**Background**

A contractor mows road embankments, dykes and the banks of solar parks. It runs its own machines and pays for their repairs. People with strimmers do the steep parts today, and slips and flying stones hurt them. The contractor wants a remote-controlled, battery-electric tracked slope mower, worked by one person standing clear.

**Goals**

- Cut 1100 mm wide, in grass up to 400 mm tall.
- Set the cutting height by remote control, from 30 mm or lower to 160 mm or higher.
- Climb 1 in 2 banks (27 degrees) without rests to cool. Work up, down and across 40 degrees, in runs of up to 20 m.
- Drive at 4 km/h or more on the level with the blades stopped.
- Run for 90 minutes on one charge at full mean power.
- A hidden stone may cost no more than a blade repair on site with hand tools.
- If radio or power fails, stop and hold on the bank. A dead machine must be recoverable by winch.

**Constraints**

- 24 V supply, to suit the depot; mean power 2000 W.
- At most 1700 mm wide and 1300 mm long, for the trailer, and 700 mm high, to pass under solar panels.
- At most 400 kg.
- Blade guards to ISO 5395: the enclosure reaches at least 3 mm below the cutting edges.
- Rain, dust and grass clippings, at -5 to 35 °C.
- 300 machines a year, at a selling price of about EUR 9,000.
- The maker is a sheet-metal and welding shop with a small turning section. Its press brake tools bear 1000 kN per metre, and tooling for this product may cost EUR 10,000 in all.

**Design reasoning**

**What a 40 degree bank asks**

I plan for 350 kg, or 3434 N. The sprockets have a pitch radius of 105 mm, so each one needs 3434 x 0.105 / 2 = 180 N m times the sine of the slope plus rolling resistance. With an assumed resistance of 0.11 of the load on the ground, that is about 100 N m at 27 degrees and 131 N m at 40.

Tipping sets the layout. The tracks stand on 732 mm of ground. Facing uphill at 40 degrees, a centred mass must lie below 366 / tan 40 = 436 mm. The middles of the heavy units therefore lie below that height, and the 25 kg battery sits in the nose, where it balances the track drives at the rear.

**Two cutters between the tracks**

A deck in front of the tracks would make the machine over 1800 mm long, against 1300 allowed. The deck therefore hangs between the tracks, which leave 1200 mm.

One 1100 mm cutter would need a deck over 1100 mm long, which grounds sooner on crests. At the same tip speed it turns half as fast, so for the same total power its motor needs four times the torque of one of a pair. Two 570 mm circles do the job. Set level with each other, they would have to leave an uncut strip. Staggered by 250 mm, they overlap by 40 mm across the cut and still pass 16 mm apart.

Each cutter sits on the shaft of its own 750 W flange motor. A belt drive would add pulleys, spindles and a belt to replace, all among the clippings.

**Strong uphill, quick on the level**

Each track has an 800 W motor and a 48:1 planetary reducer. 2.55 N m x 48 x 0.9 gives 110 N m continuously, and the controller allows 200 N m at peak. A motor that ended at 3000 rpm would stop at 2.5 km/h. This one weakens its field and runs to 6000 rpm, so the sprocket turns at 125 rpm and the mower drives at 4.95 km/h.

A self-locking worm gear would hold the bank by itself, but a dead machine could then not be winched. I use a spring-applied brake of 4 N m on the motor, which holds 192 N m at the sprocket against 116 N m at 40 degrees. A latching hand lever releases it, and each side wall has a 24 mm towing eye.

The sprocket's middle stands 85 mm outside the wall, on a 25 mm shaft in two 6205 bearings 33 mm apart. At peak torque with 1000 N of track tension, the resultant is about 3070 N. That puts 3070 x 78.5 / 33 = 7.3 kN on the outer bearing, close to its static rating of 7.8 kN. That leaves next to nothing for shocks, so a stronger outer bearing or a wider spacing must be worked out before release.

**Side walls that are the frame**

Two 6 mm S355 side walls, four 40 x 40 x 3 tubes and the folded floor of the electrical box form one weldment. A tubular chassis with separate side panels would need more pieces and more fixtures.

The track beams stand outside the walls. With the whole weight on one track, the moment is 3434 x 0.085 = 292 N m. Gussets pass it to the electrical box's front wall and to posts under a cross tube, so the plain wall doesn't bend alone.

Four 160 mm wheels a side run between the track's guide horns. The front wheel slides 50 mm in slots to tension the track.

**A deck that rises and gives way**

Four 200 mm arms carry the deck as a parallelogram, so it stays level. Two actuators push 125 mm levers, and tie links turn the rear shaft with the front one. An actuator at each corner would mean four to keep in step. The 100 mm stroke swings the arms 23.6 degrees each way, for cuts of 20 to 180 mm. A deck of about 62 kg asks 608 x 200 / 125 / 2 = 490 N of each 1500 N rod.

The levers are slotted by 15 degrees, so a hump can lift the deck on its skids without loading the rods. At low cuts that gives 50 mm. Above a cut of about 140 mm the electrical box above the deck ends the float sooner, and at 180 mm only about 10 mm is left.

**Cutters that yield to stones**

A rigid blade would pass every stone's blow to the motor shaft. Here a 6 mm bar carries two tips that swing back. At 2800 rpm each pulls about 5000 N (0.28 kg x 0.207 m x 293²). A steel sleeve takes that pull, and the screw only clamps. The tips are cranked down by 12 mm, so the screw heads run 7 mm above the cutting edges.

Steel rims and skirts reach 8 mm below the edges all round, with rubber flaps in front and behind.

**Power, cables and rain**

All four motors at their ratings would draw about 160 A. The processor slows the tracks to hold the mean to 2000 W. The battery holds 24 x 145 = 3480 Wh.

A filtered fan cools the electrical box. The box has drains and no gasket at the hood's edges, so the controllers are potted and the control board needs a coat of varnish. Cables leave through glands and hang in loops to the moving deck.

**Shaping it for 300 a year**

The price and the tooling limit favour laser-cut, folded and welded steel. An injection mould for a hood 1180 mm wide would use up the tooling budget, so hoods and lids are 2 mm DC01, bent at a radius of 2 mm. Wheels and sprockets are ductile iron, sand cast from simple patterns with 2 degrees of draft, and machined only where they fit or run. Bearings, seals, keys, motors and actuators are bought.

**Building it and keeping it running**

The frame, lift shafts and deck are welded and coated first. Wheels and drives follow, then the lift, the deck from below, the tracks over the set-back front wheels, the electrics, cutters, battery and hoods. Either hood comes off alone. One screw and nut free a tip, and two screws free a whole cutter. The brake levers lie under the rear lid.

**Against the brief**

- Cutting width: met, 1100 mm.
- Cutting height: met, 20 to 180 mm against 30 to 160.
- Grass 400 mm tall: to be tested. The blade motors give only 2.5 N m each, and this is the main weak spot. If they stall, stronger motors and controllers must replace them, with slower tracks to stay at 2000 W.
- 27 degrees without rests: to be tested. It asks 100 of 110 N m, but that rests on the assumed rolling resistance. At 2 km/h the tracks take over 1000 W, so little is left for the blades.
- 40 degrees in 20 m runs: 131 N m is within the peak, but motor heating and grip are to be tested. I estimate tipping at 48 degrees, also to be tested.
- 4 km/h: met, 4.95 km/h.
- 90 minutes: met on nominal capacity, 104 minutes with a new battery; at -5 °C to be tested. Aged below 86% of its capacity it misses, so a larger battery or a date for its renewal has to be settled.
- Stones: the tips yield and change with hand tools; to be tested.
- Stop, hold and winching: met on brake torque, 192 against 116 N m; grip on wet grass is to be tested, and so is winching against the drag of the shorted motors; if that is too great, their plugs under the rear lid must be pulled first. A sudden stop at speed downhill could pitch this short machine, so beyond 30 degrees it keeps under 2 km/h; whether that is slow enough is still to be calculated from the torque of the brakes and the shorted motors.
- 24 V and 2000 W mean: met, by slowing the tracks.
- Size: met, 1500 of 1700 wide, 1141 of 1300 long over the lamps and 612 of 700 mm high.
- Mass: met, 350 of 400 kg.
- Guard depth: met, 8 mm against 3. Thrown objects are to be tested.
- Rain, dust and heat: to be tested. I expect the box's air some 20 K above the day's.
- Across a bank, the skids stand 18 mm from the tracks. Play takes 3.5 mm of that and flex takes more; to be tested.
- Press brake: met. The hardest fold, in the 5 mm blade tip, takes about 1.6 x 1450 x 5² / 70 = 830 of 1000 kN per metre in a 70 mm die.
- Price: not costed. Folded steel, simple castings and bought drives serve it. Parts and hours need pricing against EUR 9,000, and patterns and fixtures against the EUR 10,000 for tooling.

design.py (build123d, millimetres) builds the pieces and their assembly, and ends with product, the parts list, where each made piece names the folder of its shop programs. Its other words: bodies: what moves as one, the first standing still; joins: how the copies of a body hold; joints: a tree, each at 0 in the pose drawn; loops: pins that close a linkage; couples: gears, screws, belts and cables; rolls: how it runs on the floor; cables: drawn only; order: each copy with the way it comes from, and how far; show: about six seconds of the product at work; along: threaded on before the wire is fixed; yearly: how many are made in a year; spec: the ratings, loads, sizes and flows of such a product; drives: what moves each axis; tools: tool points with their payload. Part 1 of 3:

FILE: design.py
"""Radio-controlled tracked slope mower, 1100 cut, 24 V. x to the right, y forward, z up; the rear faces -y."""
import math

from build123d import *


LEFT, RIGHT = SIDES = (-1, 1)
X, Y, Z = Vector(1, 0, 0), Vector(0, 1, 0), Vector(0, 0, 1)
UP = (Align.CENTER, Align.CENTER, Align.MIN)
DOWN = (Align.CENTER, Align.CENTER, Align.MAX)

# Stock
PLATE, SHEET, SKIN = 6, 3, 2  # frame plates; tray and deck; hoods and lids. Each bends at a radius of its thickness
TUBE, TUBE_WALL, TUBE_CORNER = 40, 3, 5
CLEAR = {4: 4.5, 5: 5.5, 6: 6.6, 8: 9, 10: 11, 12: 13.5, 16: 17.5}  # clearance holes
LEAD_IN, SLEEVE_EDGE = 0.8, 0.4
EDGE_BREAK, OPENING = 0.3, 50  # on blanks too large to tumble: round the outline, and round openings of this size and over
PRESS = 0.02  # by which pressed parts are larger than their seats
CLINCH = {4: (5.4, 7.9, 2), 6: (8.7, 11, 4)}  # self-clinching nuts: hole, body and height
FOAM, FOAM_FITTED, FOAM_WEB = 6, 4, 12  # EPDM sponge as cut and as squeezed

# Hoods and lids; outlines are (y, z) on the outer face
BODY_X = 590
INNER_X = BODY_X - PLATE
REAR_Y, NOSE_Y, STEP_Y = -590, 520, 120
TRAY_Z, TOP_Z, CROWN_Z, CHIN_Z = 250, 574, 604, 280
CREASE, SHOULDER = (REAR_Y, 465), (-495, TOP_Z)
REAR_HOOD = [(REAR_Y, TRAY_Z + 2), CREASE, SHOULDER, (STEP_Y - SKIN, TOP_Z), (STEP_Y - SKIN, CROWN_Z - 3)]
NOSE_HOOD = [(STEP_Y - 4, CROWN_Z), (240, CROWN_Z), (380, 556), (475, 500), (NOSE_Y, 385), (NOSE_Y, CHIN_Z)]
HOOD_BOLT_XS, HOOD_TAB_AT, HOOD_TAB_BASE = (-380, 0, 380), (-468, 492), 46
LID_L, LID_W, LID_SPACER, LID_WASHER, CORNER_GAP = 1090, 175, 20, 1.6, 0.5
LID_YS = (-288, -110)
LID_SCREWS = (1030, 64)
HATCH_L, HATCHES = 980, ((-303, 120), (-112, 135))  # middle and width, under the lids
GAUGE_X, STOP_X, START_X = 150, 240, 340  # on the middle line of the sloping face
GAUGE_W, GAUGE_H, GAUGE_STUDS = 56, 24, 74
STOP_HOLE, START_HOLE = 22.3, 19.2
AERIAL_AT, AERIAL_HOLE, AERIAL_L = (-370, 35), 6.5, 38  # on top of the rear hood, outside the steel
LAMP_X, LAMP_Z, LAMP_STUDS, LAMP_LEAD_HOLE = 400, 355, 90, 12

# Cheeks and cross tubes
WINDOW = [(182, 395), (236, 552), (362, 522), (446, 472), (432, 380)]
VENTS = ([(-294, 541), (-276, 505), (-188, 501), (-168, 544), (-188, 544), (-201, 521), (-258, 522), (-271, 541)],
         [(-144, 519), (-106, 552), (12, 554), (-60, 512)])
VENT_BLANK, VENT_BLANK_Z = (62, 58), 523  # shuts what of the first vent lies in the electrical box
TOW_EYE, TOW_R, TOW_HOLE = (494, 246), 28, 24  # under each cheek's chin, for a winch line or a lashing
ISOLATOR_AT, CHARGER_AT, CHEEK_FITTING_HOLE = (-530, 406), (-548, 330), 24.3  # in the left cheek
RIVET_HOLE, RIVET_HEAD = 11, 1.5
TUBE_SET = SKIN + RIVET_HEAD + TUBE / 2  # from a hood's outer face to a tube's axis
WALL_Y = -241  # the tray's front wall, its inner face
TUBES = [(REAR_Y + TUBE_SET, TRAY_Z + SHEET + TUBE / 2, -Y), (WALL_Y + SHEET + TUBE / 2, TOP_Z - TUBE_SET, Z),
         (STEP_Y + 2 + TUBE / 2, CROWN_Z - TUBE_SET, Z), (NOSE_Y - TUBE_SET, CHIN_Z + 25, Y)]  # y, z and the face with the rivet nuts
TUBE_BOLTS = [HOOD_BOLT_XS, HOOD_BOLT_XS, HOOD_BOLT_XS[::2], HOOD_BOLT_XS]  # the upper nose tube's middle hole takes the nose hood's stud
POST = [(0, 0), (10, 0), (13, 50), (30, 72)]  # its foot, which keeps clear of the deck; inward from the cheek and up from the beam

# Rubber track 150 x 60 x 37 and its wheels
TRACK_X, TRACK_W, TRACK_PITCH, TRACK_LINKS = 675, 150, 60, 37
TRACK_IN, TRACK_OUT, TREAD_H = 10, 8, 20  # rubber inside and outside the cords, and the lugs on it
WHEEL_D, WHEEL_W, WHEEL_RIM, WHEEL_WEB, TREAD_EDGE = 160, 50, 9, 12, 1.5  # the tread bears on 11.5 of rubber to each side of the drive holes
HUB_D, HUB_L = 68, 60
AXLE_Z = WHEEL_D / 2 + TRACK_IN + TRACK_OUT + TREAD_H
REAR_WHEEL_Y = -392
WHEEL_BEARING = (20, 47, 14)  # 6204-2RS
WHEEL_SEAT = WHEEL_BEARING[1] - PRESS
WHEEL_CLIP = (49.5, 1.85, 1.75)  # DIN 472 47: groove, its width, the ring's thickness
WHEEL_INNER = HUB_L / 2 - WHEEL_BEARING[2]
AXLE_D, AXLE_BORE, AXLE_SHOULDER, AXLE_THREAD, AXLE_BOLT = 19.98, 16.5, 27, 16, 120
SPACER_D, SPACER_BORE, SPACER_NOSE, SPACER_EDGE = 36, 20.1, 2, 1.5

# Track beams
BEAM_HALF, BEAM_END_R, BEAM_TOP_Z = 39, 35, 183
BEAM_FACE = BEAM_HALF + PLATE
FORK_PLAY = 0.4  # to each side of a wheel with its spacers, until the bolt draws the plates in
OUTER_SPACER_L = BEAM_HALF - FORK_PLAY - HUB_L / 2
AXLE_HALF = HUB_L / 2 + OUTER_SPACER_L - 1
BEAM_YS = (-335, 245)
BEAM_TOP_W = TRACK_X + BEAM_FACE + 4 - INNER_X
WHEEL_SLOT = (116, WHEEL_W + 8)
AXLE_HOLE, IDLER_SLOT, IDLER_BACK, IDLER_ON = 16.5, 17, 35, 15
GUSSET_W, GUSSETS = 55, ((WALL_Y + SHEET / 2, 110), (TUBES[2][0], 55))  # y and height: in line with the tray's wall and with the posts
YOKE = (50, 30, 5, 40)  # stock angle and its cut length
YOKE_HOLE, TENSION_X, TENSION_LUG, TENSION_BACK, TENSION_SCREW = 28, 16, (30, 36), 88, 90

# Track drives; z runs outward from the cheek's outer face
SPROCKET_Y, SPROCKET_Z, TEETH = -310, 320, 11
SPROCKET_R = TEETH * TRACK_PITCH / math.tau
SPROCKET_ROOT, SPROCKET_TIP, SPROCKET_W, TOOTH_ROOT, TOOTH_TIP = 95, 113, 18, 28, 13
SPROCKET_HUB_D, SPROCKET_HUB_L, SPROCKET_GRIP_D, SPROCKET_GRIP_L = 56, 50, 50, 12
SPROCKET_WINDOWS, SPROCKET_WINDOW_D, SPROCKET_WINDOW_R = 5, 40, 59
DRAFT = 2
SHAFT_D, KEY_W, KEY_H, KEY_L, KEY_SEAT, KEYWAY_TO = 25, 8, 7, 32, 4, 15.8  # DIN 6885 A 8 x 7 x 32
DRIVE_BEARING = (25, 52, 15)  # 6205-2RS
CARRIER_SEAT, SHAFT_SEAT = DRIVE_BEARING[1] + 0.02, DRIVE_BEARING[0] + PRESS / 2  # H7 and k5: the standing rings slide in, the turning ones are tight
DRIVE_CLIP = (55, 2.15, 2)  # DIN 472 52
SEAL = (30, 47, 7)
CARRIER_D, CARRIER_SPIGOT, CARRIER_L, CARRIER_FLANGE_D, CARRIER_FLANGE, DRIVE_PCD = 70, 9, 56, 124, 10, 100
BEARING_ZS = (-1, 32)
COLLAR_ZS, SHOULDER_Z = (BEARING_ZS[0] + DRIVE_BEARING[2], BEARING_ZS[1]), BEARING_ZS[1] + DRIVE_BEARING[2]
HUB_Z = TRACK_X - BODY_X - SPROCKET_HUB_L / 2
SHAFT_ENDS, SHAFT_COLLAR, SHAFT_SLIDE = (-54, HUB_Z + SPROCKET_HUB_L - 2), 31, 24.97
KEY_ZS = (-33, HUB_Z + 24)
SEAL_SLEEVE_BORE, SEAL_SLEEVE_L = SHAFT_D + 0.05, HUB_Z - SHOULDER_Z
END_THREAD, END_DEPTH, END_DRILLED, END_PLATE_D = 12, 26, 32, 36
RATIO, REDUCER_L, MOTOR_L, MOTOR_SQUARE, MOTOR_FLANGE = 48, 115, 140, 92, 12
TRAVEL_BODY, BRAKE_D, BRAKE_L, BRAKE_PCD, BRAKE_BORE, BRAKE_TAPPED = 106, 87, 36.3, 72, 14, 12
RELEASE_Z, RELEASE_L, RELEASE_PIN, RELEASE_SWING = 26, 100, 6, 12  # the brake's hand lever

# Deck lift
CUT_LOW, CUT_HIGH, CUT = 20, 180, 150
LIFT_YS, LIFT_Z, ARM, CRANK = (0, 420), 300, 200, 125
SWING = math.degrees(math.asin((CUT_HIGH - CUT_LOW) / 2 / ARM))
RAISED = math.degrees(math.asin((CUT - (CUT_HIGH + CUT_LOW) / 2) / ARM))
ARM_Y, ARM_Z = -ARM * math.cos(math.radians(RAISED)), LIFT_Z + ARM * math.sin(math.radians(RAISED))
CRANK_Y, CRANK_Z = CRANK * math.sin(math.radians(RAISED)), LIFT_Z + CRANK * math.cos(math.radians(RAISED))
LIFT_SHAFT_D, LIFT_SHAFT_L, CRANK_BORE = 25, 2 * INNER_X - 4, 25.3
CRANK_X, CRANK_HUB_R, EYE_R, LINK_R, TAB_R = 536, 28, 16, 14, 12
PIVOT_BUSH, PIVOT_D, PIVOT_FLANGE, PIVOT_HOLE, PIVOT_BOLT, CLEVIS_HOLE, CLEVIS_L, CLEVIS_WASHER = 14, 11.95, 1, 8.2, 30, 10.3, 30, 1.6  # the sleeves run, once plated, in ISO 3547 bushes 12 x 14
LINK_PLAY, DECK_PLAY = 0.5, 2.5  # to each side of a bush on its sleeve; the welded spans of cranks and deck lugs may differ by twice the deck's
PIVOT_BUSH_L = PLATE + PIVOT_FLANGE
PIVOT_L, DECK_SLEEVE_L = PIVOT_BUSH_L + 2 * LINK_PLAY, PIVOT_BUSH_L + 2 * DECK_PLAY
LINK_X, LUG_X, LINK_L = CRANK_X + PIVOT_BUSH_L + LINK_PLAY, CRANK_X + PIVOT_BUSH_L + DECK_PLAY, LIFT_YS[1] - LIFT_YS[0]
BLOCK_D, BLOCK_L, BLOCK_BORE, BLOCK_PCD = 70, 22, 28, 50
BUSH_FLANGE, COLLAR_D, COLLAR_WALL, END_FLOAT = 1.5, 33.7, 4, 1
COLLAR_L = INNER_X - BLOCK_L - BUSH_FLANGE - END_FLOAT - CRANK_X - PLATE
FLOAT = 15  # degrees of slot in the lift levers: the ground can raise the deck by 50 without loading the actuators
ACTUATOR_X, STROKE, ACTUATOR_IN, FORK_W, FORK_DEPTH = 470, 100, 245, CLEVIS_L - 1, 55
ANCHOR_Y, ANCHOR_Z = LIFT_YS[1] - STROKE / 2 - ACTUATOR_IN, LIFT_Z + CRANK * math.cos(math.radians(SWING))
ACTUATOR_WAY = Vector(0, LIFT_YS[1] + CRANK_Y - ANCHOR_Y, CRANK_Z - ANCHOR_Z)
ROD_OUT = ACTUATOR_WAY.length - ACTUATOR_IN

# Deck; z is measured from its top face
DECK_DEPTH = 58  # down to the cutting edges
DECK_Z, DECK_X, DECK_Y, DECK_R, SKIRT = CUT + DECK_DEPTH, 565, 500, 1400, 66
DECK_FLAT = DECK_X - 2 * SHEET - 1  # the arcs end just short of the bends
DECK_END = DECK_Y - DECK_R + math.sqrt(DECK_R**2 - DECK_FLAT**2)
RIM_ANGLE, RIM_BOLTS, RIM_BOLT_STEP, RIM_BOLT_Z = 47.2, 7, 7.2, -20
FLAP, FLAP_SLIT, FLAP_SLITS = 4, 30, 9
BAR_R, FLAP_R, RIM_R = DECK_R, DECK_R - SHEET, DECK_R - SHEET - FLAP  # outer radii
BAR_ZS, FLAP_ZS, RIM_ZS = (-35, -5), (-76, -5), (-SKIRT, -SHEET)  # rims and skirts reach 8 below the cutting edges, past the 3 of ISO 5395
SKID_W, SKID_T, SKID_BEND, SKID_HALF, SKID_TOE, SKID_RISE = 20, 6, 8, 390, 50, 25  # narrow, to pass the tracks on a side slope
RIB_L, LUG_BASE = 1040, 90
BLADES = ((-265, -125), (265, 125))
RING, RING_BORE, BLADE_BOLTS, SHAFT_HOLE, BLADE_FLANGE, BLADE_BODY, BLADE_MOTOR_L = 140, 80.3, 104, 60, 10, 120, 160
CUP_D, CUP_WALL, CUP_L = 101.6, 3.2, 25  # 7.6 clear of the hub all round

# Cutters; z is measured from the cutting edges
CUT_R, TIP_PIVOT, TIP_W, TIP_T, BEVEL, EDGE_L, EDGE_LAND = 285, 150, 50, 5, 30, 50, 0.5
TIP_L = CUT_R - TIP_PIVOT
TIP_RISE, TIP_ROOT, TIP_CRANK, TIP_BEND = 12, 36, 15, 5 * TIP_T  # the tip is cranked, so that every bolt head runs 7 or more above its edges
TIP_SLEEVE_D, TIP_PLAY, TIP_FLANGE_D, TIP_FLANGE, TIP_PILOT_D, TIP_PILOT_L = 20, 0.6, 34, 5, 15.9, 5
TIP_BOLT_HOLE, TIP_BOLT_HEAD = 10.2, 22.4  # ISO 10642 M10
TIP_NUT_H, TIP_NUT_FLANGE = 11.4, 21.8  # DIN 6927 M10: its flange spans the pilot's hole in the bar
BAR_Z, BAR_HUB_R, BAR_END_R, BAR_BOLT_R, BAR_PIVOT_HOLE = TIP_RISE + TIP_T + TIP_PLAY, 46, 32, 30, 16
BLADE_HUB_Z = BAR_Z + PLATE
BLADE_HUB_D, BLADE_HUB_L, HUB_FLANGE_D, HUB_FLANGE, PILOT_D, PILOT_L = 45, 34, 80, 10, 38, 3
BLADE_SHOULDER = PLATE + DECK_DEPTH - BLADE_HUB_Z - BLADE_HUB_L  # from the motor's face to the hub
BLADE_SHAFT_END, BLADE_KEY_Z = BLADE_SHOULDER + BLADE_HUB_L + PILOT_L - 2, BLADE_SHOULDER + 17.5

# Battery, under the nose: there it balances the drives, so that the mower stands on 48 degrees facing any way
FLOOR_Z = TRAY_Z + SHEET
BATTERY, BATTERY_PLAY, BATTERY_PLUG, BATTERY_PLUG_Z = (380, 230, 250), 1, (54, 26), 440
CRADLE_BACK, CRADLE_TOP, LEDGE_Z = TUBES[2][0] + TUBE / 2 + SHEET, TUBES[2][1] + 10, TUBES[3][1] + TUBE / 2 + SHEET  # inner faces
CRADLE_FRONT = CRADLE_BACK + BATTERY[1] + 2 * BATTERY_PLAY
BATTERY_Y, BATTERY_Z = (CRADLE_BACK + CRADLE_FRONT) / 2, FLOOR_Z + FOAM_FITTED
STRAP_X, STRAP_W, STRAP_Z, STRAP_END, STRAP_HOLE, STRAP_SLOT = 120, 30, BATTERY_Z + BATTERY[2], 45, 29, 3

# Electrical box
WALL_TOP, DRAIN_D, DRAINS = 560, 8, ((1136, 270), (0, -397))
FOOT = 4  # the flange by which each unit is screwed down
TRAVEL_AT, TRAVEL_HOLES, TRAVEL_W, TRAVEL_H = (0, 510), (206, 30), 84, 45  # on the wall: x, z
TRAVEL_POWER, TRAVEL_SIGNAL = [(x, 14) for x in (-65, 0, 65)], [(x, -18) for x in (-65, 18, 65)]
MOW_ATS, MOW_HOLES, MOW_W, MOW_H = ((-275, 470), (275, 470)), (156, 80), 100, 42
MOW_POWER, MOW_SIGNAL = [(-40, 20), (40, 20)], [(0, -25)]
POWER_PLUG, SIGNAL_PLUG, PLUG_IN, PLUG_OUT = (24, 16), (14, 9), 8, 16
FAN_AT, OUTLET_AT, AIR_HOLE = (518, 460), (-518, 460), 112
FAN_SIZE, FAN_DEPTH, FAN_PITCH, FAN_FLANGE, FAN_DUCT, FAN_HUB = 120, 38, 105, 5, 115.6, 54
FILTER_SIZE, FILTER_DEPTH, FILTER_WALL, MAT_D, GRILLE_SLOTS = 124, 12, 3, 116, (52, 84, 102, 111, 114, 111, 102, 84, 52)
GLAND_ATS, GLAND_HOLE, GLAND_H = ((145, 490), (410, 440), (40, 425)), 40.3, 46  # to the blade motor; to actuator, lamp and aerial; to the battery
PANEL_AT, PANEL_HOLES, PANEL_H, PANEL_PLUG, PANEL_PLUG_X = (410, 505), (64, 0), 20, (18, 14), -10  # the rear hood's socket, right under the hatch
FUSE_AT, FUSE_HOLES, FUSE_STUDS = (-71, -340), (116, 0), 62  # on the floor: x, y
CONTACTOR_AT, CONTACTOR_HOLES, CONTACTOR_STUDS = (200, -514), (78, 0), 30
BUS_AT, BUS_HOLES, BUS_STUDS = (0, -514), (216, 0), 170
BUS_WAYS, STUD_H = (-40, 0, 40, 60), 14
STOP_FUSE_AT, CHARGE_FUSE_AT, HOLDER_HOLES = (285, -510), (-470, -510), (0, 44)
FUSE_H, CONTACTOR_H, BUS_H, HOLDER_H, RECEIVER_H = 26, 62, 22, 24, 16
LOOM_D, LOOM_Y, LOOM_XS, LAMP_LEAD_D, LAMP_LEAD_Z = 12, -455, (-300, -30, 240), 5, 110  # clipped to the floor; clipped to the actuator brackets
CLIP_T, CLIP_REACH = 1.2, 8  # a P-clip's band, and from its cable to its screw
RECEIVER_AT, RECEIVER_HOLES = (535, -470), (0, 66)
BOARD_AT, BOARD, BOARD_HOLES, STANDOFF_D, STANDOFF_L = (415, -475), (160, 120, 2), (148, 108), 4.2, 12
BOARD_CORNER = 3
BOARD_PLUGS = {"supply": (-60, -52), "left lift": (-42, -52), "right lift": (-24, -52), "left lamp": (-8, -52), "right lamp": (6, -52), "fan": (20, -52), "contactor": (48, -52),
               "travel": (-36, 52), "left blade": (-14, 52), "right blade": (22, 52), "receiver": (44, 52), "panel": (72, -10)}


def grid(pitches, at=(0, 0)):
    """The corners of a bolt pattern; a pitch of 0 gives a pair."""
    return sorted({(at[0] + i * pitches[0] / 2, at[1] + k * pitches[1] / 2) for i in SIDES for k in SIDES})


def ring_of(pcd, count, start):
    return [(pcd / 2 * math.cos(math.radians(start + k * 360 / count)), pcd / 2 * math.sin(math.radians(start + k * 360 / count))) for k in range(count)]


WALL_SCREWS = grid(TRAVEL_HOLES, TRAVEL_AT) + [p for at in MOW_ATS for p in grid(MOW_HOLES, at)] + grid(PANEL_HOLES, PANEL_AT)
FAN_SCREWS, OUTLET_SCREWS = (grid((FAN_PITCH, FAN_PITCH), at) for at in (FAN_AT, OUTLET_AT))
FLOOR_SCREWS = grid(FUSE_HOLES, FUSE_AT) + grid(CONTACTOR_HOLES, CONTACTOR_AT) + grid(BUS_HOLES, BUS_AT) + grid(RECEIVER_HOLES, RECEIVER_AT) + grid(HOLDER_HOLES, STOP_FUSE_AT) + grid(HOLDER_HOLES, CHARGE_FUSE_AT)
DRIVE_BOLTS, BLOCK_SCREWS, BRAKE_SCREWS = ring_of(DRIVE_PCD, 4, 45), ring_of(BLOCK_PCD, 3, 90), ring_of(BRAKE_PCD, 3, 90)
BAR_BOLTS = grid((0, 2 * BAR_BOLT_R))
RIM_BOLT_ANGLES = [(k - (RIM_BOLTS - 1) / 2) * RIM_BOLT_STEP for k in range(RIM_BOLTS)]
SLIT_ANGLES = [(k - (FLAP_SLITS - 1) / 2) * RIM_ANGLE / (FLAP_SLITS + 1) for k in range(FLAP_SLITS)]


def track_runs(idler_y):
    """The cord line round sprocket, rear wheel and idler: centre, radius, first angle and wrap of each arc, and the straight after it."""
    wheels = [(SPROCKET_Y, SPROCKET_Z, SPROCKET_R), (REAR_WHEEL_Y, AXLE_Z, WHEEL_D / 2 + TRACK_IN), (idler_y, AXLE_Z, WHEEL_D / 2 + TRACK_IN)]
    leaves = []
    for a, b in zip(wheels, wheels[1:] + wheels[:1]):
        span = math.dist(a[:2], b[:2])
        leaves.append((math.atan2(b[1] - a[1], b[0] - a[0]) - math.acos((a[2] - b[2]) / span), math.sqrt(span**2 - (a[2] - b[2]) ** 2)))
    return [(*wheels[k], leaves[k - 1][0], (leaves[k][0] - leaves[k - 1][0]) % math.tau, leaves[k][1]) for k in range(3)]


def taut_idler():
    """Where the idler stands when the track is taut."""
    y = 0
    for _ in range(12):
        y += (TRACK_LINKS * TRACK_PITCH - sum(r * wrap + straight for _, _, r, _, wrap, straight in track_runs(y))) / 2
    return y


IDLER_Y = taut_idler()
RUNS = track_runs(IDLER_Y)
WHEEL_YS = [REAR_WHEEL_Y + k * (IDLER_Y - REAR_WHEEL_Y) / 3 for k in range(4)]
FIRST_BAR = (RUNS[0][2] * RUNS[0][4] + RUNS[0][5] + RUNS[1][2] * RUNS[1][4] + RUNS[1][5] / 2) % TRACK_PITCH  # a core bar lies in the middle of the ground run
SPROCKET_TURN = math.degrees(RUNS[0][3] + (FIRST_BAR + TRACK_PITCH / 2) / SPROCKET_R)


# Places

def at(origin, z_dir=Z, x_dir=None):
    """A place whose z points along z_dir."""
    return Plane(origin, x_dir=x_dir or (Y if abs(Vector(z_dir).X) > 0.5 else X), z_dir=z_dir).location


def upright(side, x, y=0, z=0, thick=PLATE):
    """For a piece drawn in side view (y, z) whose inner face lies x from the middle."""
    return at((x if side == RIGHT else -x - thick, y, z), X)


def outward(side, x, y, z, way=1):
    """On a cross axis: z points away from the middle (toward it, with way -1), y up."""
    return at((side * x, y, z), X * side * way, Y * side * way)


def on_wall(x, z, out=0):
    return at((x, WALL_Y - out, z), -Y)


def behind_wall(x, z, out=0):
    """On the wall's other face, toward the deck."""
    return at((x, WALL_Y + SHEET + out, z), Y)


def on_floor(x, y, out=0):
    return Pos(x, y, FLOOR_Z + out)


def on_slope(x):
    rise = Vector(0, SHOULDER[0] - CREASE[0], SHOULDER[1] - CREASE[1])
    return at(Vector(x, *CREASE) + rise / 2, X.cross(rise).normalized())


def on_nose(x):
    return at((x, NOSE_Y, LAMP_Z), Y)


def on_tubes(tubes, out=TUBE_SET):
    """The places of the hood bolts in these cross tubes."""
    return [at(Vector(x, *TUBES[k][:2]) + TUBES[k][2] * out, TUBES[k][2]) for k in tubes for x in TUBE_BOLTS[k]]


def on_rim(angle, radius, z):
    """On the deck's front arc, pointing out."""
    return Pos(0, DECK_Y - DECK_R) * Rot(0, 0, angle) * at((0, radius, z), Y)


RIVET_PLACES = [Pos(x, 0, TUBE / 2) for x in HOOD_BOLT_XS]
GLANDS = [behind_wall(s * x, z) for x, z in GLAND_ATS for s in SIDES]
LOOM_CLIPS = [at((x, LOOM_Y, FLOOR_Z), Z, -Y) for x in LOOM_XS]
LOOM_SCREWS = [clip * Pos(LOOM_D / 2 + CLIP_REACH, 0) for clip in LOOM_CLIPS]
LAMP_CLIP_HOLE = (0, LAMP_LEAD_Z + LAMP_LEAD_D / 2 + CLIP_REACH)
UNIT_SCREWS = [on_wall(*p) for p in WALL_SCREWS] + [on_floor(*p) for p in FLOOR_SCREWS]
STRAP_ENDS = [at((0, CRADLE_BACK, STRAP_Z + STRAP_HOLE), Y), Pos(0, CRADLE_FRONT + SHEET + STRAP_HOLE, LEDGE_Z)]
STRAP_SCREWS = [Pos(s * STRAP_X, 0) * end for end in STRAP_ENDS for s in SIDES]
PAD = [(0, BATTERY[0], BATTERY[1] - 10), (0, BATTERY[0] - 40, BATTERY[1] - 50)]  # y, length and width of a foam frame, then of its windows
SEAL_FRAME = [(sum(LID_YS) / 2, LID_L + FOAM_WEB - SKIN, LID_YS[1] - LID_YS[0] + LID_W + FOAM_WEB - SKIN), *[(y, LID_L - FOAM_WEB - SKIN, LID_W - FOAM_WEB - SKIN) for y in LID_YS]]


# Sketches

def outline(points, radius=0, plane=Plane.XY):
    with BuildSketch(plane) as sketch:
        Polygon(*points, align=None)
        if radius:
            fillet(sketch.vertices(), radius)
    return sketch.sketch


def section(*points):
    """Half a section (radius, z), to revolve about z."""
    return outline(points, plane=Plane.XZ)


def sleeve_section(bore, outside, z0, z1, edge=SLEEVE_EDGE):
    r, R = bore / 2, outside / 2
    return section((r + edge, z0), (R - edge, z0), (R, z0 + edge), (R, z1 - edge), (R - edge, z1), (r + edge, z1), (r, z1 - edge), (r, z0 + edge))


def tapered_bar(a, ra, b, rb):
    """Two circles and the tangents between them."""
    way, spread = math.atan2(b[1] - a[1], b[0] - a[0]), math.acos((ra - rb) / math.dist(a, b))
    with BuildSketch() as sketch:
        Polygon(*[(c[0] + r * math.cos(way + s * spread), c[1] + r * math.sin(way + s * spread)) for c, r, s in ((a, ra, -1), (b, rb, -1), (b, rb, 1), (a, ra, 1))], align=None)
        for centre, radius in ((a, ra), (b, rb)):
            with Locations(centre):
                Circle(radius)
    return sketch.sketch


def inset(points, t):
    """The line that runs t to the right of the given one."""
    ways = [(Vector(*b) - Vector(*a)).normalized() for a, b in zip(points, points[1:])]
    pairs = zip(ways[:1] + ways, ways + ways[-1:])
    moved = [Vector(*p) + (u + v).cross(Z) * t / (1 + u.dot(v)) for p, (u, v) in zip(points, pairs)]
    return [(p.X, p.Y) for p in moved]


def folded(points, t, plane=Plane.YZ, bend=None):
    """The section of a folded sheet whose metal lies to the right of the points; bend: its inner radius, if not t."""
    bend = bend or t
    inner = inset(points, t)
    with BuildSketch(plane) as sketch:
        Polygon(*inner, *points[::-1], align=None)
        for k in range(1, len(points) - 1):
            turns_right = (Vector(*points[k]) - Vector(*points[k - 1])).cross(Vector(*points[k + 1]) - Vector(*points[k])).Z < 0
            for corner, radius in zip((points[k], inner[k]), (bend + t, bend) if turns_right else (bend, bend + t)):
                fillet(sketch.vertices().sort_by_distance(corner)[0], radius)
    return sketch.sketch


def holes(points, d):
    """Round holes in the sketch that is open."""
    with Locations(*points):
        Circle(d / 2, mode=Mode.SUBTRACT)


def bores(places, d, depth):
    """Round holes in the part that is open, from each place down its z."""
    with Locations(*places):
        Cylinder(d / 2, depth, align=DOWN, mode=Mode.SUBTRACT)


def sheet_side(part, face):
    """One side of a sheet: this face, and the bends and flanges that run on from it."""
    side = [face]
    for near in side:
        for edge in near.outer_wire().edges():
            side += [f for f in part.faces() if f not in side and edge in f.edges() and f.normal_at(edge @ 0.5).dot(near.normal_at(edge @ 0.5)) > 0.99]
    return side


def brushed(blank):
    """Its cut edges are brushed on both sides, by hand and with no program; the break is drawn as a chamfer, and left off the small holes"""
    with BuildPart() as part:
        add(blank)
        faces = [face for largest in part.faces().sort_by(SortBy.AREA)[-2:] for face in sheet_side(part.part, largest)]
        openings = [wire for face in faces for wire in face.inner_wires() if max(wire.bounding_box().size) >= OPENING]
        edges = [edge for wire in [face.outer_wire() for face in faces] + openings for edge in wire.edges()]
        chamfer([edge for edge in edges if edges.count(edge) == 1], EDGE_BREAK)
    return part.part


def keyway(z0, z1, width=KEY_W, to=KEYWAY_TO):
    """A hub's keyway toward +x, in the part that is open."""
    with Locations((to / 2, 0, z0)):
        Box(to, width, z1 - z0, align=UP, mode=Mode.SUBTRACT)


def make_ring(bore, outside, high):
    """A washer, a plain sleeve or a standoff."""
    with BuildPart() as part:
        Cylinder(outside / 2, high, align=UP)
        Cylinder(bore / 2, high, align=UP, mode=Mode.SUBTRACT)
    return part.part


def key_place(z):
    return at((SHAFT_D / 2 - KEY_SEAT, 0, z), X, Z)


def key_seat(z):
    with BuildSketch(Plane(key_place(z))) as sketch:
        SlotOverall(KEY_L, KEY_W)
    return sketch.sketch


# Frame: one weldment

def cheek_blank(fittings=()):
    rear, nose = inset(REAR_HOOD, SKIN), inset(NOSE_HOOD, SKIN)
    foot = BEAM_TOP_Z + PLATE
    belly = [(470, TRAY_Z - 5), (330, TRAY_Z - 5), (BEAM_YS[1], foot), (BEAM_YS[0], foot), (-440, TRAY_Z - 5), (rear[0][0], TRAY_Z - 5)]
    with BuildPart() as part:
        with BuildSketch() as sketch:
            add(outline([*rear[1:4], (STEP_Y, nose[0][1]), *nose[1:], *belly][::-1], 3))
            with Locations(TOW_EYE):
                Circle(TOW_R)
            fillet(sketch.vertices().sort_by_distance(TOW_EYE)[:2], 5)
            holes([TOW_EYE], TOW_HOLE)
            add(outline(WINDOW[::-1], 18), mode=Mode.SUBTRACT)
            for vent in VENTS:
                add(outline(vent if vent is VENTS[0] else vent[::-1], 4), mode=Mode.SUBTRACT)
            with Locations((SPROCKET_Y, SPROCKET_Z)):
                Circle(CARRIER_D / 2 + 0.15, mode=Mode.SUBTRACT)
                holes(DRIVE_BOLTS, CLEAR[10])
            with Locations(*[(y, LIFT_Z) for y in LIFT_YS]):
                holes(BLOCK_SCREWS, CLEAR[8])
            holes([HOOD_TAB_AT], CLEAR[6] + 1)
            if fittings:
                holes(fittings, CHEEK_FITTING_HOLE)
        extrude(amount=PLATE)
    return part.part


def make_right_cheek():
    return brushed(cheek_blank())


def left_cheek_blank():
    return cheek_blank((ISOLATOR_AT, CHARGER_AT))


def make_left_cheek():
    return brushed(left_cheek_blank())


def square_tube():
    with BuildSketch(Plane.YZ) as sketch:
        RectangleRounded(TUBE, TUBE, TUBE_CORNER)
        RectangleRounded(TUBE - 2 * TUBE_WALL, TUBE - 2 * TUBE_WALL, TUBE_CORNER - TUBE_WALL, mode=Mode.SUBTRACT)
    return sketch.sketch


def make_cross_tube():
    with BuildPart() as part:
        extrude(square_tube(), amount=INNER_X, both=True)
        bores(RIVET_PLACES, RIVET_HOLE, TUBE_WALL)
    return part.part


def tray_blank():
    """Floor and front wall of the electrical box"""
    with BuildPart() as part:
        extrude(folded([(TUBES[0][0], FLOOR_Z), (WALL_Y, FLOOR_Z), (WALL_Y, WALL_TOP)], SHEET), amount=INNER_X, both=True)
        bores([on_wall(*FAN_AT), on_wall(*OUTLET_AT)], AIR_HOLE, SHEET)
        bores(GLANDS, GLAND_HOLE, SHEET)
        bores([on_floor(*p) for p in grid(BOARD_HOLES, BOARD_AT)], STANDOFF_D, SHEET)
        bores(UNIT_SCREWS + LOOM_SCREWS, CLINCH[4][0], SHEET)
        bores([on_wall(*p) for p in FAN_SCREWS + OUTLET_SCREWS], CLEAR[4], SHEET)
        bores([on_floor(*p) for p in grid(*DRAINS)], DRAIN_D, SHEET)
    return part.part


def make_tray():
    return brushed(tray_blank())


def battery_cradle_blank():
    """Hangs from the upper nose tube and rests on the lower one, with its ledge over the front cross shaft"""
    with BuildPart() as part:
        extrude(folded([(CRADLE_BACK, CRADLE_TOP), (CRADLE_BACK, FLOOR_Z), (CRADLE_FRONT, FLOOR_Z), (CRADLE_FRONT, LEDGE_Z), (TUBES[3][0], LEDGE_Z)], SHEET), amount=BATTERY[0] / 2, both=True)
        with BuildSketch(Plane(at((0, CRADLE_BACK, BATTERY_PLUG_Z), Y))):
            RectangleRounded(BATTERY_PLUG[0] + 16, BATTERY_PLUG[1] + 16, 6)
        extrude(amount=-SHEET, mode=Mode.SUBTRACT)
        bores(STRAP_SCREWS, CLINCH[6][0], SHEET)
        bores([on_floor(0, BATTERY_Y)], DRAIN_D, SHEET)
    return part.part


def make_battery_cradle():
    return brushed(battery_cradle_blank())


def post_blank():
    """Carries the track beam's moment up the cheek into the upper nose tube."""
    high = TUBES[2][1] - TUBE / 2 - BEAM_TOP_Z - PLATE
    with BuildPart() as part:
        extrude(outline([*POST, (POST[-1][0], high), (0, high)]), amount=PLATE)
    return part.part


def make_post():
    return brushed(post_blank())


def beam_plate_blank():
    front, low = IDLER_Y + IDLER_ON, AXLE_Z - BEAM_END_R
    with BuildPart() as part:
        with BuildSketch():
            with BuildLine():
                rear_end = CenterArc((REAR_WHEEL_Y, AXLE_Z), BEAM_END_R, 122, 148)
                front_end = CenterArc((front, AXLE_Z), BEAM_END_R, 270, 164)
                Line((REAR_WHEEL_Y, low), (front, low))
                Polyline(front_end @ 1, (BEAM_YS[1], BEAM_TOP_Z), (BEAM_YS[0] - 20, BEAM_TOP_Z), rear_end @ 0)
            make_face()
            holes([(y, AXLE_Z) for y in WHEEL_YS[:-1]], AXLE_HOLE)
            with Locations((IDLER_Y + (IDLER_ON - IDLER_BACK) / 2, AXLE_Z)):
                SlotCenterToCenter(IDLER_ON + IDLER_BACK, IDLER_SLOT, mode=Mode.SUBTRACT)
        extrude(amount=PLATE)
    return part.part


def make_beam_plate():
    return brushed(beam_plate_blank())


def beam_top_blank():
    """x runs outward from the cheek's inner face."""
    with BuildPart() as part:
        with BuildSketch():
            with Locations((BEAM_TOP_W / 2, sum(BEAM_YS) / 2)):
                RectangleRounded(BEAM_TOP_W, BEAM_YS[1] - BEAM_YS[0], 3)
            with Locations(*[(TRACK_X - INNER_X, y) for y in WHEEL_YS[1:3]]):
                RectangleRounded(*WHEEL_SLOT[::-1], 8, mode=Mode.SUBTRACT)
        extrude(amount=PLATE)
    return part.part


def make_beam_top():
    return brushed(beam_top_blank())


def gusset(high):
    with BuildPart() as part:
        extrude(outline([(8, 0), (GUSSET_W, 0), (GUSSET_W, 8), (8, high), (0, high), (0, 8)]), amount=PLATE)
    return part.part


def make_rear_gusset():
    return gusset(GUSSETS[0][1])


def make_front_gusset():
    return gusset(GUSSETS[1][1])


def make_tension_lug():
    with BuildPart() as part:
        with BuildSketch() as sketch:
            Rectangle(*TENSION_LUG, align=(Align.MIN, Align.CENTER))
            fillet(sketch.vertices().group_by(Axis.X)[-1], 8)
            holes([(TENSION_X, 0)], CLEAR[12])
        extrude(amount=PLATE)
    return part.part


def make_actuator_bracket():
    """Drawn about its pin; its notch takes the upper nose tube."""
    back, under = TUBES[2][0] - TUBE / 2 - ANCHOR_Y, TUBES[2][1] - TUBE / 2 - ANCHOR_Z
    with BuildPart() as part:
        with BuildSketch():
            with BuildLine():
                eye = CenterArc((0, 0), TAB_R, 180, 180)
                Polyline(eye @ 1, (TAB_R + 4, 72), (back + TUBE + 35, under), (back + TUBE + 35, under + 28), (back + TUBE, under + 28), (back + TUBE, under), (back, under), (-2.5 * TAB_R, 100), eye @ 0)
            make_face()
            Circle(CLEVIS_HOLE / 2, mode=Mode.SUBTRACT)
            holes([LAMP_CLIP_HOLE], 4)  # M4
        extrude(amount=PLATE)
    return part.part


def eye_plate(high, base, hole):
    """Drawn about its eye, with its foot at +y."""
    with BuildPart() as part:
        with BuildSketch():
            with BuildLine():
                eye = CenterArc((0, 0), EYE_R, 192, 156)
                Polyline(eye @ 1, (base / 2, high), (-base / 2, high), eye @ 0)
            make_face()
            Circle(hole / 2, mode=Mode.SUBTRACT)
        extrude(amount=PLATE)
    return part.part


# Covers

def rear_hood_blank():
    with BuildPart() as part:
        extrude(folded(REAR_HOOD, SKIN), amount=BODY_X, both=True)
        with BuildSketch(Plane.XY.offset(TOP_Z)):
            for y, width in HATCHES:
                with Locations((0, y)):
                    RectangleRounded(HATCH_L, width, 15)
        extrude(amount=-SKIN, mode=Mode.SUBTRACT)
        with BuildSketch(Plane(on_slope(GAUGE_X))):
            RectangleRounded(GAUGE_W + 0.6, GAUGE_H + 0.6, 1.5)
            with GridLocations(GAUGE_STUDS, 0, 2, 1):
                Circle(CLEAR[4] / 2)
        extrude(amount=-SKIN, mode=Mode.SUBTRACT)
        bores([on_slope(STOP_X)], STOP_HOLE, SKIN)
        bores([on_slope(START_X)], START_HOLE, SKIN)
        bores([Pos(*p, TOP_Z) for y in LID_YS for p in grid(LID_SCREWS, (0, y))], CLINCH[6][0], SKIN)
        bores([Pos(*AERIAL_AT, TOP_Z)], AERIAL_HOLE, SKIN)
        bores(on_tubes((0, 1)), CLEAR[8] + 1, SKIN)
    return part.part


def make_rear_hood():
    return brushed(rear_hood_blank())


def make_hood_tab():
    """Welded under the rear hood; the bolt through the cheek goes into it"""
    return eye_plate(TOP_Z - SKIN - HOOD_TAB_AT[1], HOOD_TAB_BASE, 6)  # M6


def nose_hood_blank():
    with BuildPart() as part:
        extrude(folded(NOSE_HOOD, SKIN), amount=BODY_X, both=True)
        bores(on_tubes((2, 3)), CLEAR[8] + 1, SKIN)
        bores([on_nose(s * LAMP_X) for s in SIDES], LAMP_LEAD_HOLE, SKIN)
        bores([on_nose(s * LAMP_X + k * LAMP_STUDS / 2) for s in SIDES for k in SIDES], CLEAR[4], SKIN)
    return part.part


def make_nose_hood():
    return brushed(nose_hood_blank())


def make_vent_blank():
    """Bonded to the cheek and against the tray's wall with PU sealant"""
    with BuildPart() as part:
        with BuildSketch() as sketch:
            Rectangle(*VENT_BLANK, align=(Align.MAX, Align.CENTER))
            fillet(sketch.vertices().group_by(Axis.X)[0], 6)
        extrude(amount=SKIN)
    return part.part


def lid_blank():
    """A shallow pan whose ends close over its sides; z = 0 is its top face. The corners are welded shut before coating, and drawn as they leave the brake"""
    low, relief = FOAM_FITTED - LID_SPACER - SKIN, 2 * SKIN + CORNER_GAP
    with BuildPart() as part:
        for across, along, plane, short in ((LID_W, LID_L, Plane.YZ, SKIN + CORNER_GAP), (LID_L, LID_W, Plane.XZ, 0)):
            extrude(folded([(-across / 2, low), (-across / 2, 0), (across / 2, 0), (across / 2, low)], SKIN, plane), amount=along / 2 - relief, both=True)
            with BuildSketch(plane):
                with Locations(*grid((across - SKIN, 0), (0, low))):
                    Rectangle(SKIN, -low - relief, align=(Align.CENTER, Align.MIN))
            extrude(amount=along / 2 - short, both=True)
        bores([Pos(*p) for p in grid(LID_SCREWS)], CLEAR[6], SKIN)
    return part.part


def make_lid():
    return brushed(lid_blank())


def foam_frame(outer, *windows):
    with BuildPart() as part:
        with BuildSketch():
            for (y, *size), mode in [(outer, Mode.ADD), *[(window, Mode.SUBTRACT) for window in windows]]:
                with Locations((0, y)):
                    RectangleRounded(*size, FOAM, mode=mode)
        extrude(amount=FOAM)
    return part.part


def make_lid_seal():
    """The lids' edges press into it; it keeps water that runs on the hood from the hatches"""
    return foam_frame(*SEAL_FRAME)


def make_battery_pad():
    return foam_frame(*PAD)


def battery_strap_blank():
    """Both screws start with the pad unsqueezed. The one in its foot draws the battery down, and the one in its slotted ear is tightened last."""
    back, front, foot = CRADLE_BACK + SHEET, CRADLE_FRONT + SHEET, LEDGE_Z + SHEET
    with BuildPart() as part:
        extrude(folded([(back, STRAP_Z + STRAP_END), (back, STRAP_Z), (front, STRAP_Z), (front, foot), (front + STRAP_END, foot)], SHEET), amount=STRAP_W / 2, both=True)
        with BuildSketch(Plane(Pos(0, 0, -STRAP_SLOT / 2) * STRAP_ENDS[0])):
            SlotCenterToCenter(STRAP_SLOT, CLEAR[6], rotation=90)
        extrude(amount=SHEET, mode=Mode.SUBTRACT)
        bores([STRAP_ENDS[1] * Pos(0, 0, SHEET)], CLEAR[6], SHEET)
    return part.part


def make_battery_strap():
    return brushed(battery_strap_blank())


def make_control_board():
    with BuildPart() as part:
        with BuildSketch():
            RectangleRounded(*BOARD[:2], BOARD_CORNER)
            holes(grid(BOARD_HOLES), 3.2)
        extrude(amount=BOARD[2])
    return part.part


# Running gear

def wheel_section(tread, bore, nose):
    """Half a wheel's section about its middle plane; the raw casting has the same with stock on it."""
    slope, rim, hub, web = math.tan(math.radians(DRAFT)), WHEEL_D / 2 - WHEEL_RIM, HUB_D / 2, WHEEL_WEB / 2
    half = [*tread, (rim, WHEEL_W / 2), (rim - slope * (WHEEL_W / 2 - web), web), (hub + slope * (HUB_L / 2 - web), web), *nose, *bore]
    with BuildSketch(Plane.XZ) as sketch:
        Polygon(*[(r, -z) for r, z in half[::-1] if z], *half, align=None)
        fillet([v for v in sketch.vertices() if abs(abs(v.Y) - web) < 0.01], 4)
    return sketch.sketch


def make_track_wheel():
    end, seat = HUB_L / 2, WHEEL_SEAT / 2
    with BuildPart() as part:
        revolve(wheel_section([(WHEEL_D / 2, WHEEL_W / 2 - TREAD_EDGE), (WHEEL_D / 2 - TREAD_EDGE, WHEEL_W / 2)], [(seat + LEAD_IN, end), (seat, end - LEAD_IN)], [(HUB_D / 2, end)]), Axis.Z)
        with Locations(*[(0, 0, s * (WHEEL_INNER - WHEEL_CLIP[1] / 2)) for s in SIDES]):
            Cylinder(WHEEL_CLIP[0] / 2, WHEEL_CLIP[1], mode=Mode.SUBTRACT)
    return part.part


def make_axle():
    """A hollow spindle that stays in its wheel: its shoulder parts the bearings, its ends carry the spacers, and a bolt goes through it."""
    seat, bore, end, c = AXLE_D / 2, AXLE_BORE / 2, AXLE_HALF, SLEEVE_EDGE
    half = [(AXLE_SHOULDER / 2, WHEEL_INNER), (seat, WHEEL_INNER), (seat, end - c), (seat - c, end), (bore + c, end), (bore, end - c)]
    with BuildPart() as part:
        revolve(section(*[(r, -z) for r, z in half[::-1]], *half), Axis.Z)
    return part.part


def make_outer_spacer():
    """Its nose bears on the inner ring; its wide chamfer leads the wheel into the fork."""
    bore, nose, rim, end, c = SPACER_BORE / 2, AXLE_SHOULDER / 2, SPACER_D / 2, OUTER_SPACER_L, SLEEVE_EDGE
    with BuildPart() as part:
        revolve(section((bore + c, 0), (nose, 0), (nose, SPACER_NOSE), (rim, SPACER_NOSE), (rim, end - SPACER_EDGE), (rim - SPACER_EDGE, end), (bore + c, end), (bore, end - c), (bore, c)), Axis.Z)
    return part.part


def make_tension_yoke():
    """Stock angle with its corner on z: the long leg lies along x, on the beam plate."""
    long, short, t, length = YOKE
    with BuildPart() as part:
        extrude(outline([(0, 0), (long, 0), (long, t), (t, t), (t, short), (0, short)]), amount=length / 2, both=True)
        bores([at((YOKE_HOLE, t, 0), Y)], CLEAR[16], t)
    return part.part


def sprocket_wheel():
    """The toothed disc as cast, with draft from its middle plane."""
    foot = math.sqrt(SPROCKET_ROOT**2 - (TOOTH_ROOT / 2) ** 2)
    with BuildPart() as part:
        with BuildSketch():
            Circle(SPROCKET_ROOT)
            with PolarLocations(0, TEETH):
                Polygon((foot, -TOOTH_ROOT / 2), (SPROCKET_TIP, -TOOTH_TIP / 2), (SPROCKET_TIP, TOOTH_TIP / 2), (foot, TOOTH_ROOT / 2), align=None)
        extrude(amount=SPROCKET_W / 2, taper=DRAFT)
        with PolarLocations(SPROCKET_WINDOW_R, SPROCKET_WINDOWS):
            Cone(SPROCKET_WINDOW_D / 2, SPROCKET_WINDOW_D / 2 + SPROCKET_W / 2 * math.tan(math.radians(DRAFT)), SPROCKET_W / 2, align=UP, mode=Mode.SUBTRACT)
        mirror(about=Plane.XY)
    return part.part


def sprocket_hub(nose):
    """The hub's section, with its fillets to the disc; nose is its upper end."""
    face, root = SPROCKET_W / 2, SPROCKET_HUB_D / 2
    half = [(root + 8, face), (root, face), *nose]
    with BuildSketch(Plane.XZ) as sketch:
        Polygon(*[(r, -z) for r, z in half[::-1]], *half, align=None)
        fillet([v for v in sketch.vertices() if abs(v.X - root) < 0.01 and abs(abs(v.Y) - face) < 0.01], 3)
    return sketch.sketch


def make_sprocket():
    end, bore, grip = SPROCKET_HUB_L / 2, SHAFT_D / 2, SPROCKET_GRIP_D / 2
    step = end - SPROCKET_GRIP_L
    with BuildPart() as part:
        add(sprocket_wheel())
        revolve(sprocket_hub([(SPROCKET_HUB_D / 2 - (step - SPROCKET_W / 2) * math.tan(math.radians(DRAFT)), step), (grip, step), (grip, end - 1), (grip - 1, end), (0, end)]), Axis.Z)
        revolve(section((0, -end), (bore + LEAD_IN, -end), (bore, LEAD_IN - end), (bore, end - LEAD_IN), (bore + LEAD_IN, end), (0, end)), Axis.Z, mode=Mode.SUBTRACT)
        keyway(-end, end)
    return part.part

def make_bearing_carrier():
    barrel, flange, seat, seal, back, c = CARRIER_D / 2, CARRIER_FLANGE_D / 2, CARRIER_SEAT / 2, SEAL[1] / 2, -CARRIER_SPIGOT, LEAD_IN
    with BuildPart() as part:
        revolve(section((seat + c, back), (barrel - c, back), (barrel, back + c), (barrel, 0), (flange - c, 0), (flange, c), (flange, CARRIER_FLANGE - c), (flange - c, CARRIER_FLANGE), (barrel, CARRIER_FLANGE),
                        (barrel, CARRIER_L - c), (barrel - c, CARRIER_L), (seal + c, CARRIER_L), (seal, CARRIER_L - c), (seal, SHOULDER_Z), (seat, SHOULDER_Z), (seat, back + c)), Axis.Z)
        bores([Pos(0, 0, BEARING_ZS[0])], *DRIVE_CLIP[:2])
        bores([Pos(*p, CARRIER_FLANGE) for p in DRIVE_BOLTS], CLEAR[10], CARRIER_FLANGE)
    return part.part


def make_drive_shaft():
    """The bearings are pressed up to its collar; the keyed ends are a sliding fit."""
    (inner, outer), seat, slide, collar, c = SHAFT_ENDS, SHAFT_SEAT / 2, SHAFT_SLIDE / 2, SHAFT_COLLAR / 2, LEAD_IN
    first, last = COLLAR_ZS
    core, floor = (END_THREAD - 1.8) / 2, outer - END_DRILLED
    with BuildPart() as part:
        revolve(section((0, inner), (slide - c, inner), (slide, inner + c), (slide, BEARING_ZS[0] - 1), (seat, BEARING_ZS[0]), (seat, first), (collar, first), (collar, last), (seat, last),
                        (seat, SHOULDER_Z), (slide, SHOULDER_Z + 1), (slide, outer - c), (slide - c, outer),
                        (END_THREAD / 2, outer), (END_THREAD / 2, outer - END_DEPTH), (core, outer - END_DEPTH), (core, floor), (0, floor - 0.6 * core)), Axis.Z)
        for z in KEY_ZS:
            extrude(key_seat(z), amount=KEY_H, mode=Mode.SUBTRACT)
    return part.part


def make_end_plate():
    """Holds a sprocket or a blade hub on its shaft."""
    with BuildPart() as part:
        with BuildSketch():
            Circle(END_PLATE_D / 2)
            Circle(CLEAR[END_THREAD] / 2, mode=Mode.SUBTRACT)
        extrude(amount=PLATE)
    return part.part


def make_seal_sleeve():
    with BuildPart() as part:
        revolve(sleeve_section(SEAL_SLEEVE_BORE, SEAL[0], 0, SEAL_SLEEVE_L), Axis.Z)
    return part.part


# Deck lift

def make_cross_shaft():
    with BuildPart() as part:
        Cylinder(LIFT_SHAFT_D / 2, LIFT_SHAFT_L)
        chamfer(part.edges().filter_by(GeomType.CIRCLE), LEAD_IN)
    return part.part


def make_bush_block():
    with BuildPart() as part:
        revolve(sleeve_section(BLOCK_BORE, BLOCK_D, 0, BLOCK_L, LEAD_IN), Axis.Z)
        bores([Pos(*p, BLOCK_L) for p in BLOCK_SCREWS], 8, BLOCK_L)  # M8
    return part.part


def make_shaft_collar():
    """Lies between a crank and the bush's flange: it locates the shaft and keeps the bush in."""
    return make_ring(COLLAR_D - 2 * COLLAR_WALL, COLLAR_D, COLLAR_L)


def make_pivot_sleeve():
    """The bolt clamps it tight, and the bush turns on it."""
    return make_ring(PIVOT_HOLE, PIVOT_D, PIVOT_L)


def make_deck_sleeve():
    """Clamped to a deck lug; the arm's bush turns on it, and floats along it."""
    return make_ring(PIVOT_HOLE, PIVOT_D, DECK_SLEEVE_L)


def make_bell_crank():
    with BuildPart() as part:
        with BuildSketch() as sketch:
            add(tapered_bar((0, 0), CRANK_HUB_R, (-ARM, 0), EYE_R))
            add(tapered_bar((0, 0), CRANK_HUB_R, (0, CRANK), EYE_R))
            fillet(sketch.vertices().sort_by_distance((-CRANK_HUB_R, CRANK_HUB_R))[0], 30)
            Circle(CRANK_BORE / 2, mode=Mode.SUBTRACT)
            holes([(-ARM, 0)], PIVOT_BUSH)
            holes([(0, CRANK)], PIVOT_HOLE)
        extrude(amount=PLATE)
    return part.part


def make_lift_lever():
    """The deck's weight keeps the front end of its slot on the actuator's pin. The slot lets the deck float, and the slower actuator lag."""
    with BuildPart() as part:
        with BuildSketch():
            with BuildLine():
                slot = CenterArc((0, 0), CRANK, 90, FLOAT)
            for end in (slot @ 0, slot @ 1):
                add(tapered_bar((0, 0), CRANK_HUB_R, (end.X, end.Y), TAB_R))
            SlotArc(slot, 2 * TAB_R)
            Polygon((0, 0), slot @ 0, slot @ 1, align=None)
            Circle(CRANK_BORE / 2, mode=Mode.SUBTRACT)
            SlotArc(slot, CLEVIS_HOLE, mode=Mode.SUBTRACT)
        extrude(amount=PLATE)
    return part.part


def tie_link_blank():
    with BuildPart() as part:
        with BuildSketch():
            SlotCenterToCenter(LINK_L, 2 * LINK_R)
            holes(grid((LINK_L, 0)), PIVOT_BUSH)
        extrude(amount=PLATE)
    return part.part


def make_tie_link():
    return brushed(tie_link_blank())


# Deck

def deck_blank():
    with BuildPart() as part:
        extrude(folded([(-DECK_X, -SKIRT), (-DECK_X, 0), (DECK_X, 0), (DECK_X, -SKIRT)], SHEET, Plane.XZ), amount=DECK_END, both=True)
        with BuildSketch():
            with BuildLine():
                ThreePointArc((-DECK_FLAT, DECK_END), (0, DECK_Y), (DECK_FLAT, DECK_END))
                Line((-DECK_FLAT, DECK_END), (DECK_FLAT, DECK_END))
            make_face()
            mirror(about=Plane.XZ)
        extrude(amount=SHEET, dir=-Z)
        bores([Pos(*p) for p in BLADES], SHAFT_HOLE, SHEET)
        bores([Pos(*p) for centre in BLADES for p in grid((BLADE_BOLTS, BLADE_BOLTS), centre)], CLEAR[8], SHEET)
    return part.part


def make_deck():
    return brushed(deck_blank())


def rolled_strip(radius, t, zs):
    """A strip rolled to the deck's front arc, with the row of bolt holes."""
    with BuildPart() as part:
        with BuildSketch(Plane(Pos(0, DECK_Y - DECK_R) * Rot(0, 0, -RIM_ANGLE / 2) * Plane.YZ.location)):
            with Locations((radius - t, zs[0])):
                Rectangle(t, zs[1] - zs[0], align=(Align.MIN, Align.MIN))
        revolve(axis=Axis((0, DECK_Y - DECK_R, 0), Z), revolution_arc=RIM_ANGLE)
        bores([on_rim(angle, radius + 1, RIM_BOLT_Z) for angle in RIM_BOLT_ANGLES], CLEAR[6], t + 2)
    return part.part


def make_deck_rim():
    return brushed(rolled_strip(RIM_R, SHEET, RIM_ZS))


def make_red_bar():
    return brushed(rolled_strip(BAR_R, SHEET, BAR_ZS))


def make_debris_flap():
    with BuildPart() as part:
        add(rolled_strip(FLAP_R, FLAP, FLAP_ZS))
        with Locations(*[on_rim(angle, FLAP_R, FLAP_ZS[0]) for angle in SLIT_ANGLES]):
            Box(FLAP, 2 * FLAP_SLIT, 3 * FLAP, mode=Mode.SUBTRACT)
    return part.part


def skid_blank():
    """Welded under a skirt: the lowest steel of the deck, on which it rides over a hump"""
    toe = SKID_HALF + SKID_TOE
    with BuildPart() as part:
        extrude(folded([(-toe, SKID_RISE), (-SKID_HALF, 0), (SKID_HALF, 0), (toe, SKID_RISE)], SKID_T, bend=SKID_BEND), amount=SKID_W / 2, both=True)
    return part.part


def make_skid():
    return brushed(skid_blank())


def make_deck_rib():
    with BuildPart() as part:
        extrude(square_tube(), amount=RIB_L / 2, both=True)
    return part.part


def make_deck_lug():
    return eye_plate(ARM_Z - DECK_Z, LUG_BASE, PIVOT_HOLE)


def make_motor_ring():
    with BuildPart() as part:
        with BuildSketch():
            RectangleRounded(RING, RING, 18)
            Circle(RING_BORE / 2, mode=Mode.SUBTRACT)
            holes(grid((BLADE_BOLTS, BLADE_BOLTS)), CLEAR[8])
        extrude(amount=PLATE)
    return part.part


def make_grass_cup():
    return make_ring(CUP_D - 2 * CUP_WALL, CUP_D, CUP_L)


# Cutters

def make_blade_hub():
    """z = 0 is the face that the bar is bolted to."""
    bore, boss, flange, pilot, c = SHAFT_D / 2, BLADE_HUB_D / 2, HUB_FLANGE_D / 2, PILOT_D / 2, LEAD_IN
    with BuildPart() as part:
        revolve(section((bore + c, -PILOT_L), (pilot - c, -PILOT_L), (pilot, c - PILOT_L), (pilot, 0), (flange - c, 0), (flange, c), (flange, HUB_FLANGE - c), (flange - c, HUB_FLANGE), (boss, HUB_FLANGE),
                        (boss, BLADE_HUB_L - c), (boss - c, BLADE_HUB_L), (bore + c, BLADE_HUB_L), (bore, BLADE_HUB_L - c), (bore, c - PILOT_L)), Axis.Z)
        keyway(-PILOT_L, BLADE_HUB_L)
        bores([Pos(*p, HUB_FLANGE) for p in BAR_BOLTS], 8, HUB_FLANGE)  # M8
    return part.part


def blade_bar_blank():
    with BuildPart() as part:
        with BuildSketch():
            for s in SIDES:
                add(tapered_bar((0, 0), BAR_HUB_R, (s * TIP_PIVOT, 0), BAR_END_R))
            Circle(PILOT_D / 2 + 0.15, mode=Mode.SUBTRACT)
            holes(BAR_BOLTS, CLEAR[8])
            holes(grid((2 * TIP_PIVOT, 0)), BAR_PIVOT_HOLE)
        extrude(amount=PLATE)
    return part.part


def make_blade_bar():
    return brushed(blade_bar_blank())


def make_tip_sleeve():
    """The tip lies on its flange, z = 0, and pulls with 5000 N at full speed. The pilot takes that into the bar; the bolt only clamps, with its head sunk."""
    bore, head, flange, journal, pilot, c = TIP_BOLT_HOLE / 2, TIP_BOLT_HEAD / 2, TIP_FLANGE_D / 2, TIP_SLEEVE_D / 2, TIP_PILOT_D / 2, SLEEVE_EDGE
    shoulder = TIP_T + TIP_PLAY
    with BuildPart() as part:
        revolve(section((head, -TIP_FLANGE), (flange, -TIP_FLANGE), (flange, 0), (journal, 0), (journal, shoulder), (pilot, shoulder), (pilot, shoulder + TIP_PILOT_L - c), (pilot - c, shoulder + TIP_PILOT_L),
                        (bore, shoulder + TIP_PILOT_L), (bore, head - bore - TIP_FLANGE)), Axis.Z)
    return part.part


def tip_blank():
    """Cut lengthwise along the plate's rolling direction, and cranked cold at the wide radius that hard wear plate needs."""
    foot, root = TIP_ROOT + TIP_RISE / math.tan(math.radians(TIP_CRANK)), TIP_RISE + TIP_T
    with BuildPart() as part:
        extrude(folded([(-TIP_W, root), (TIP_ROOT, root), (foot, TIP_T), (CUT_R, TIP_T)], TIP_T, Plane.XZ, TIP_BEND), amount=TIP_W / 2, both=True)
        with BuildSketch():
            Rectangle(CUT_R, TIP_W, align=(Align.MIN, Align.CENTER))
            Circle(TIP_L, mode=Mode.INTERSECT)
            Circle(TIP_W / 2)
            Circle((TIP_SLEEVE_D + TIP_PLAY) / 2, mode=Mode.SUBTRACT)
        extrude(amount=root, mode=Mode.INTERSECT)
    return part.part


def make_blade_tip():
    """Drawn about its pin, and bevelled on both edges."""
    run = (TIP_T - EDGE_LAND) / math.tan(math.radians(BEVEL))
    with BuildPart() as part:
        add(tip_blank())
        for s in SIDES:
            extrude(outline([(s * TIP_W / 2, EDGE_LAND), (s * TIP_W / 2, TIP_T), (s * (TIP_W / 2 - run), TIP_T)], plane=Plane.YZ.offset(TIP_L - EDGE_L)), amount=EDGE_L, dir=X, mode=Mode.SUBTRACT)
    return part.part


# Bought: the track

def on_track(run):
    """The place on the cord line so far from where it meets the sprocket: x along the track, z outward."""
    run %= TRACK_LINKS * TRACK_PITCH
    for y, z, r, first, wrap, straight in RUNS:
        if run <= r * wrap + straight:
            angle = first + min(run / r, wrap)
            out = Vector(math.cos(angle), math.sin(angle))
            return at(Vector(y, z) + out * r + Z.cross(out) * max(run - r * wrap, 0), out, Z.cross(out))
        run -= r * wrap + straight


def track_loop(beyond):
    with BuildSketch() as sketch:
        with BuildLine():
            arcs = [CenterArc((y, z), r + beyond, math.degrees(first), math.degrees(wrap)) for y, z, r, first, wrap, _ in RUNS]
            for a, b in zip(arcs, arcs[1:] + arcs[:1]):
                Line(a @ 1, b @ 0)
        make_face()
    return sketch.sketch
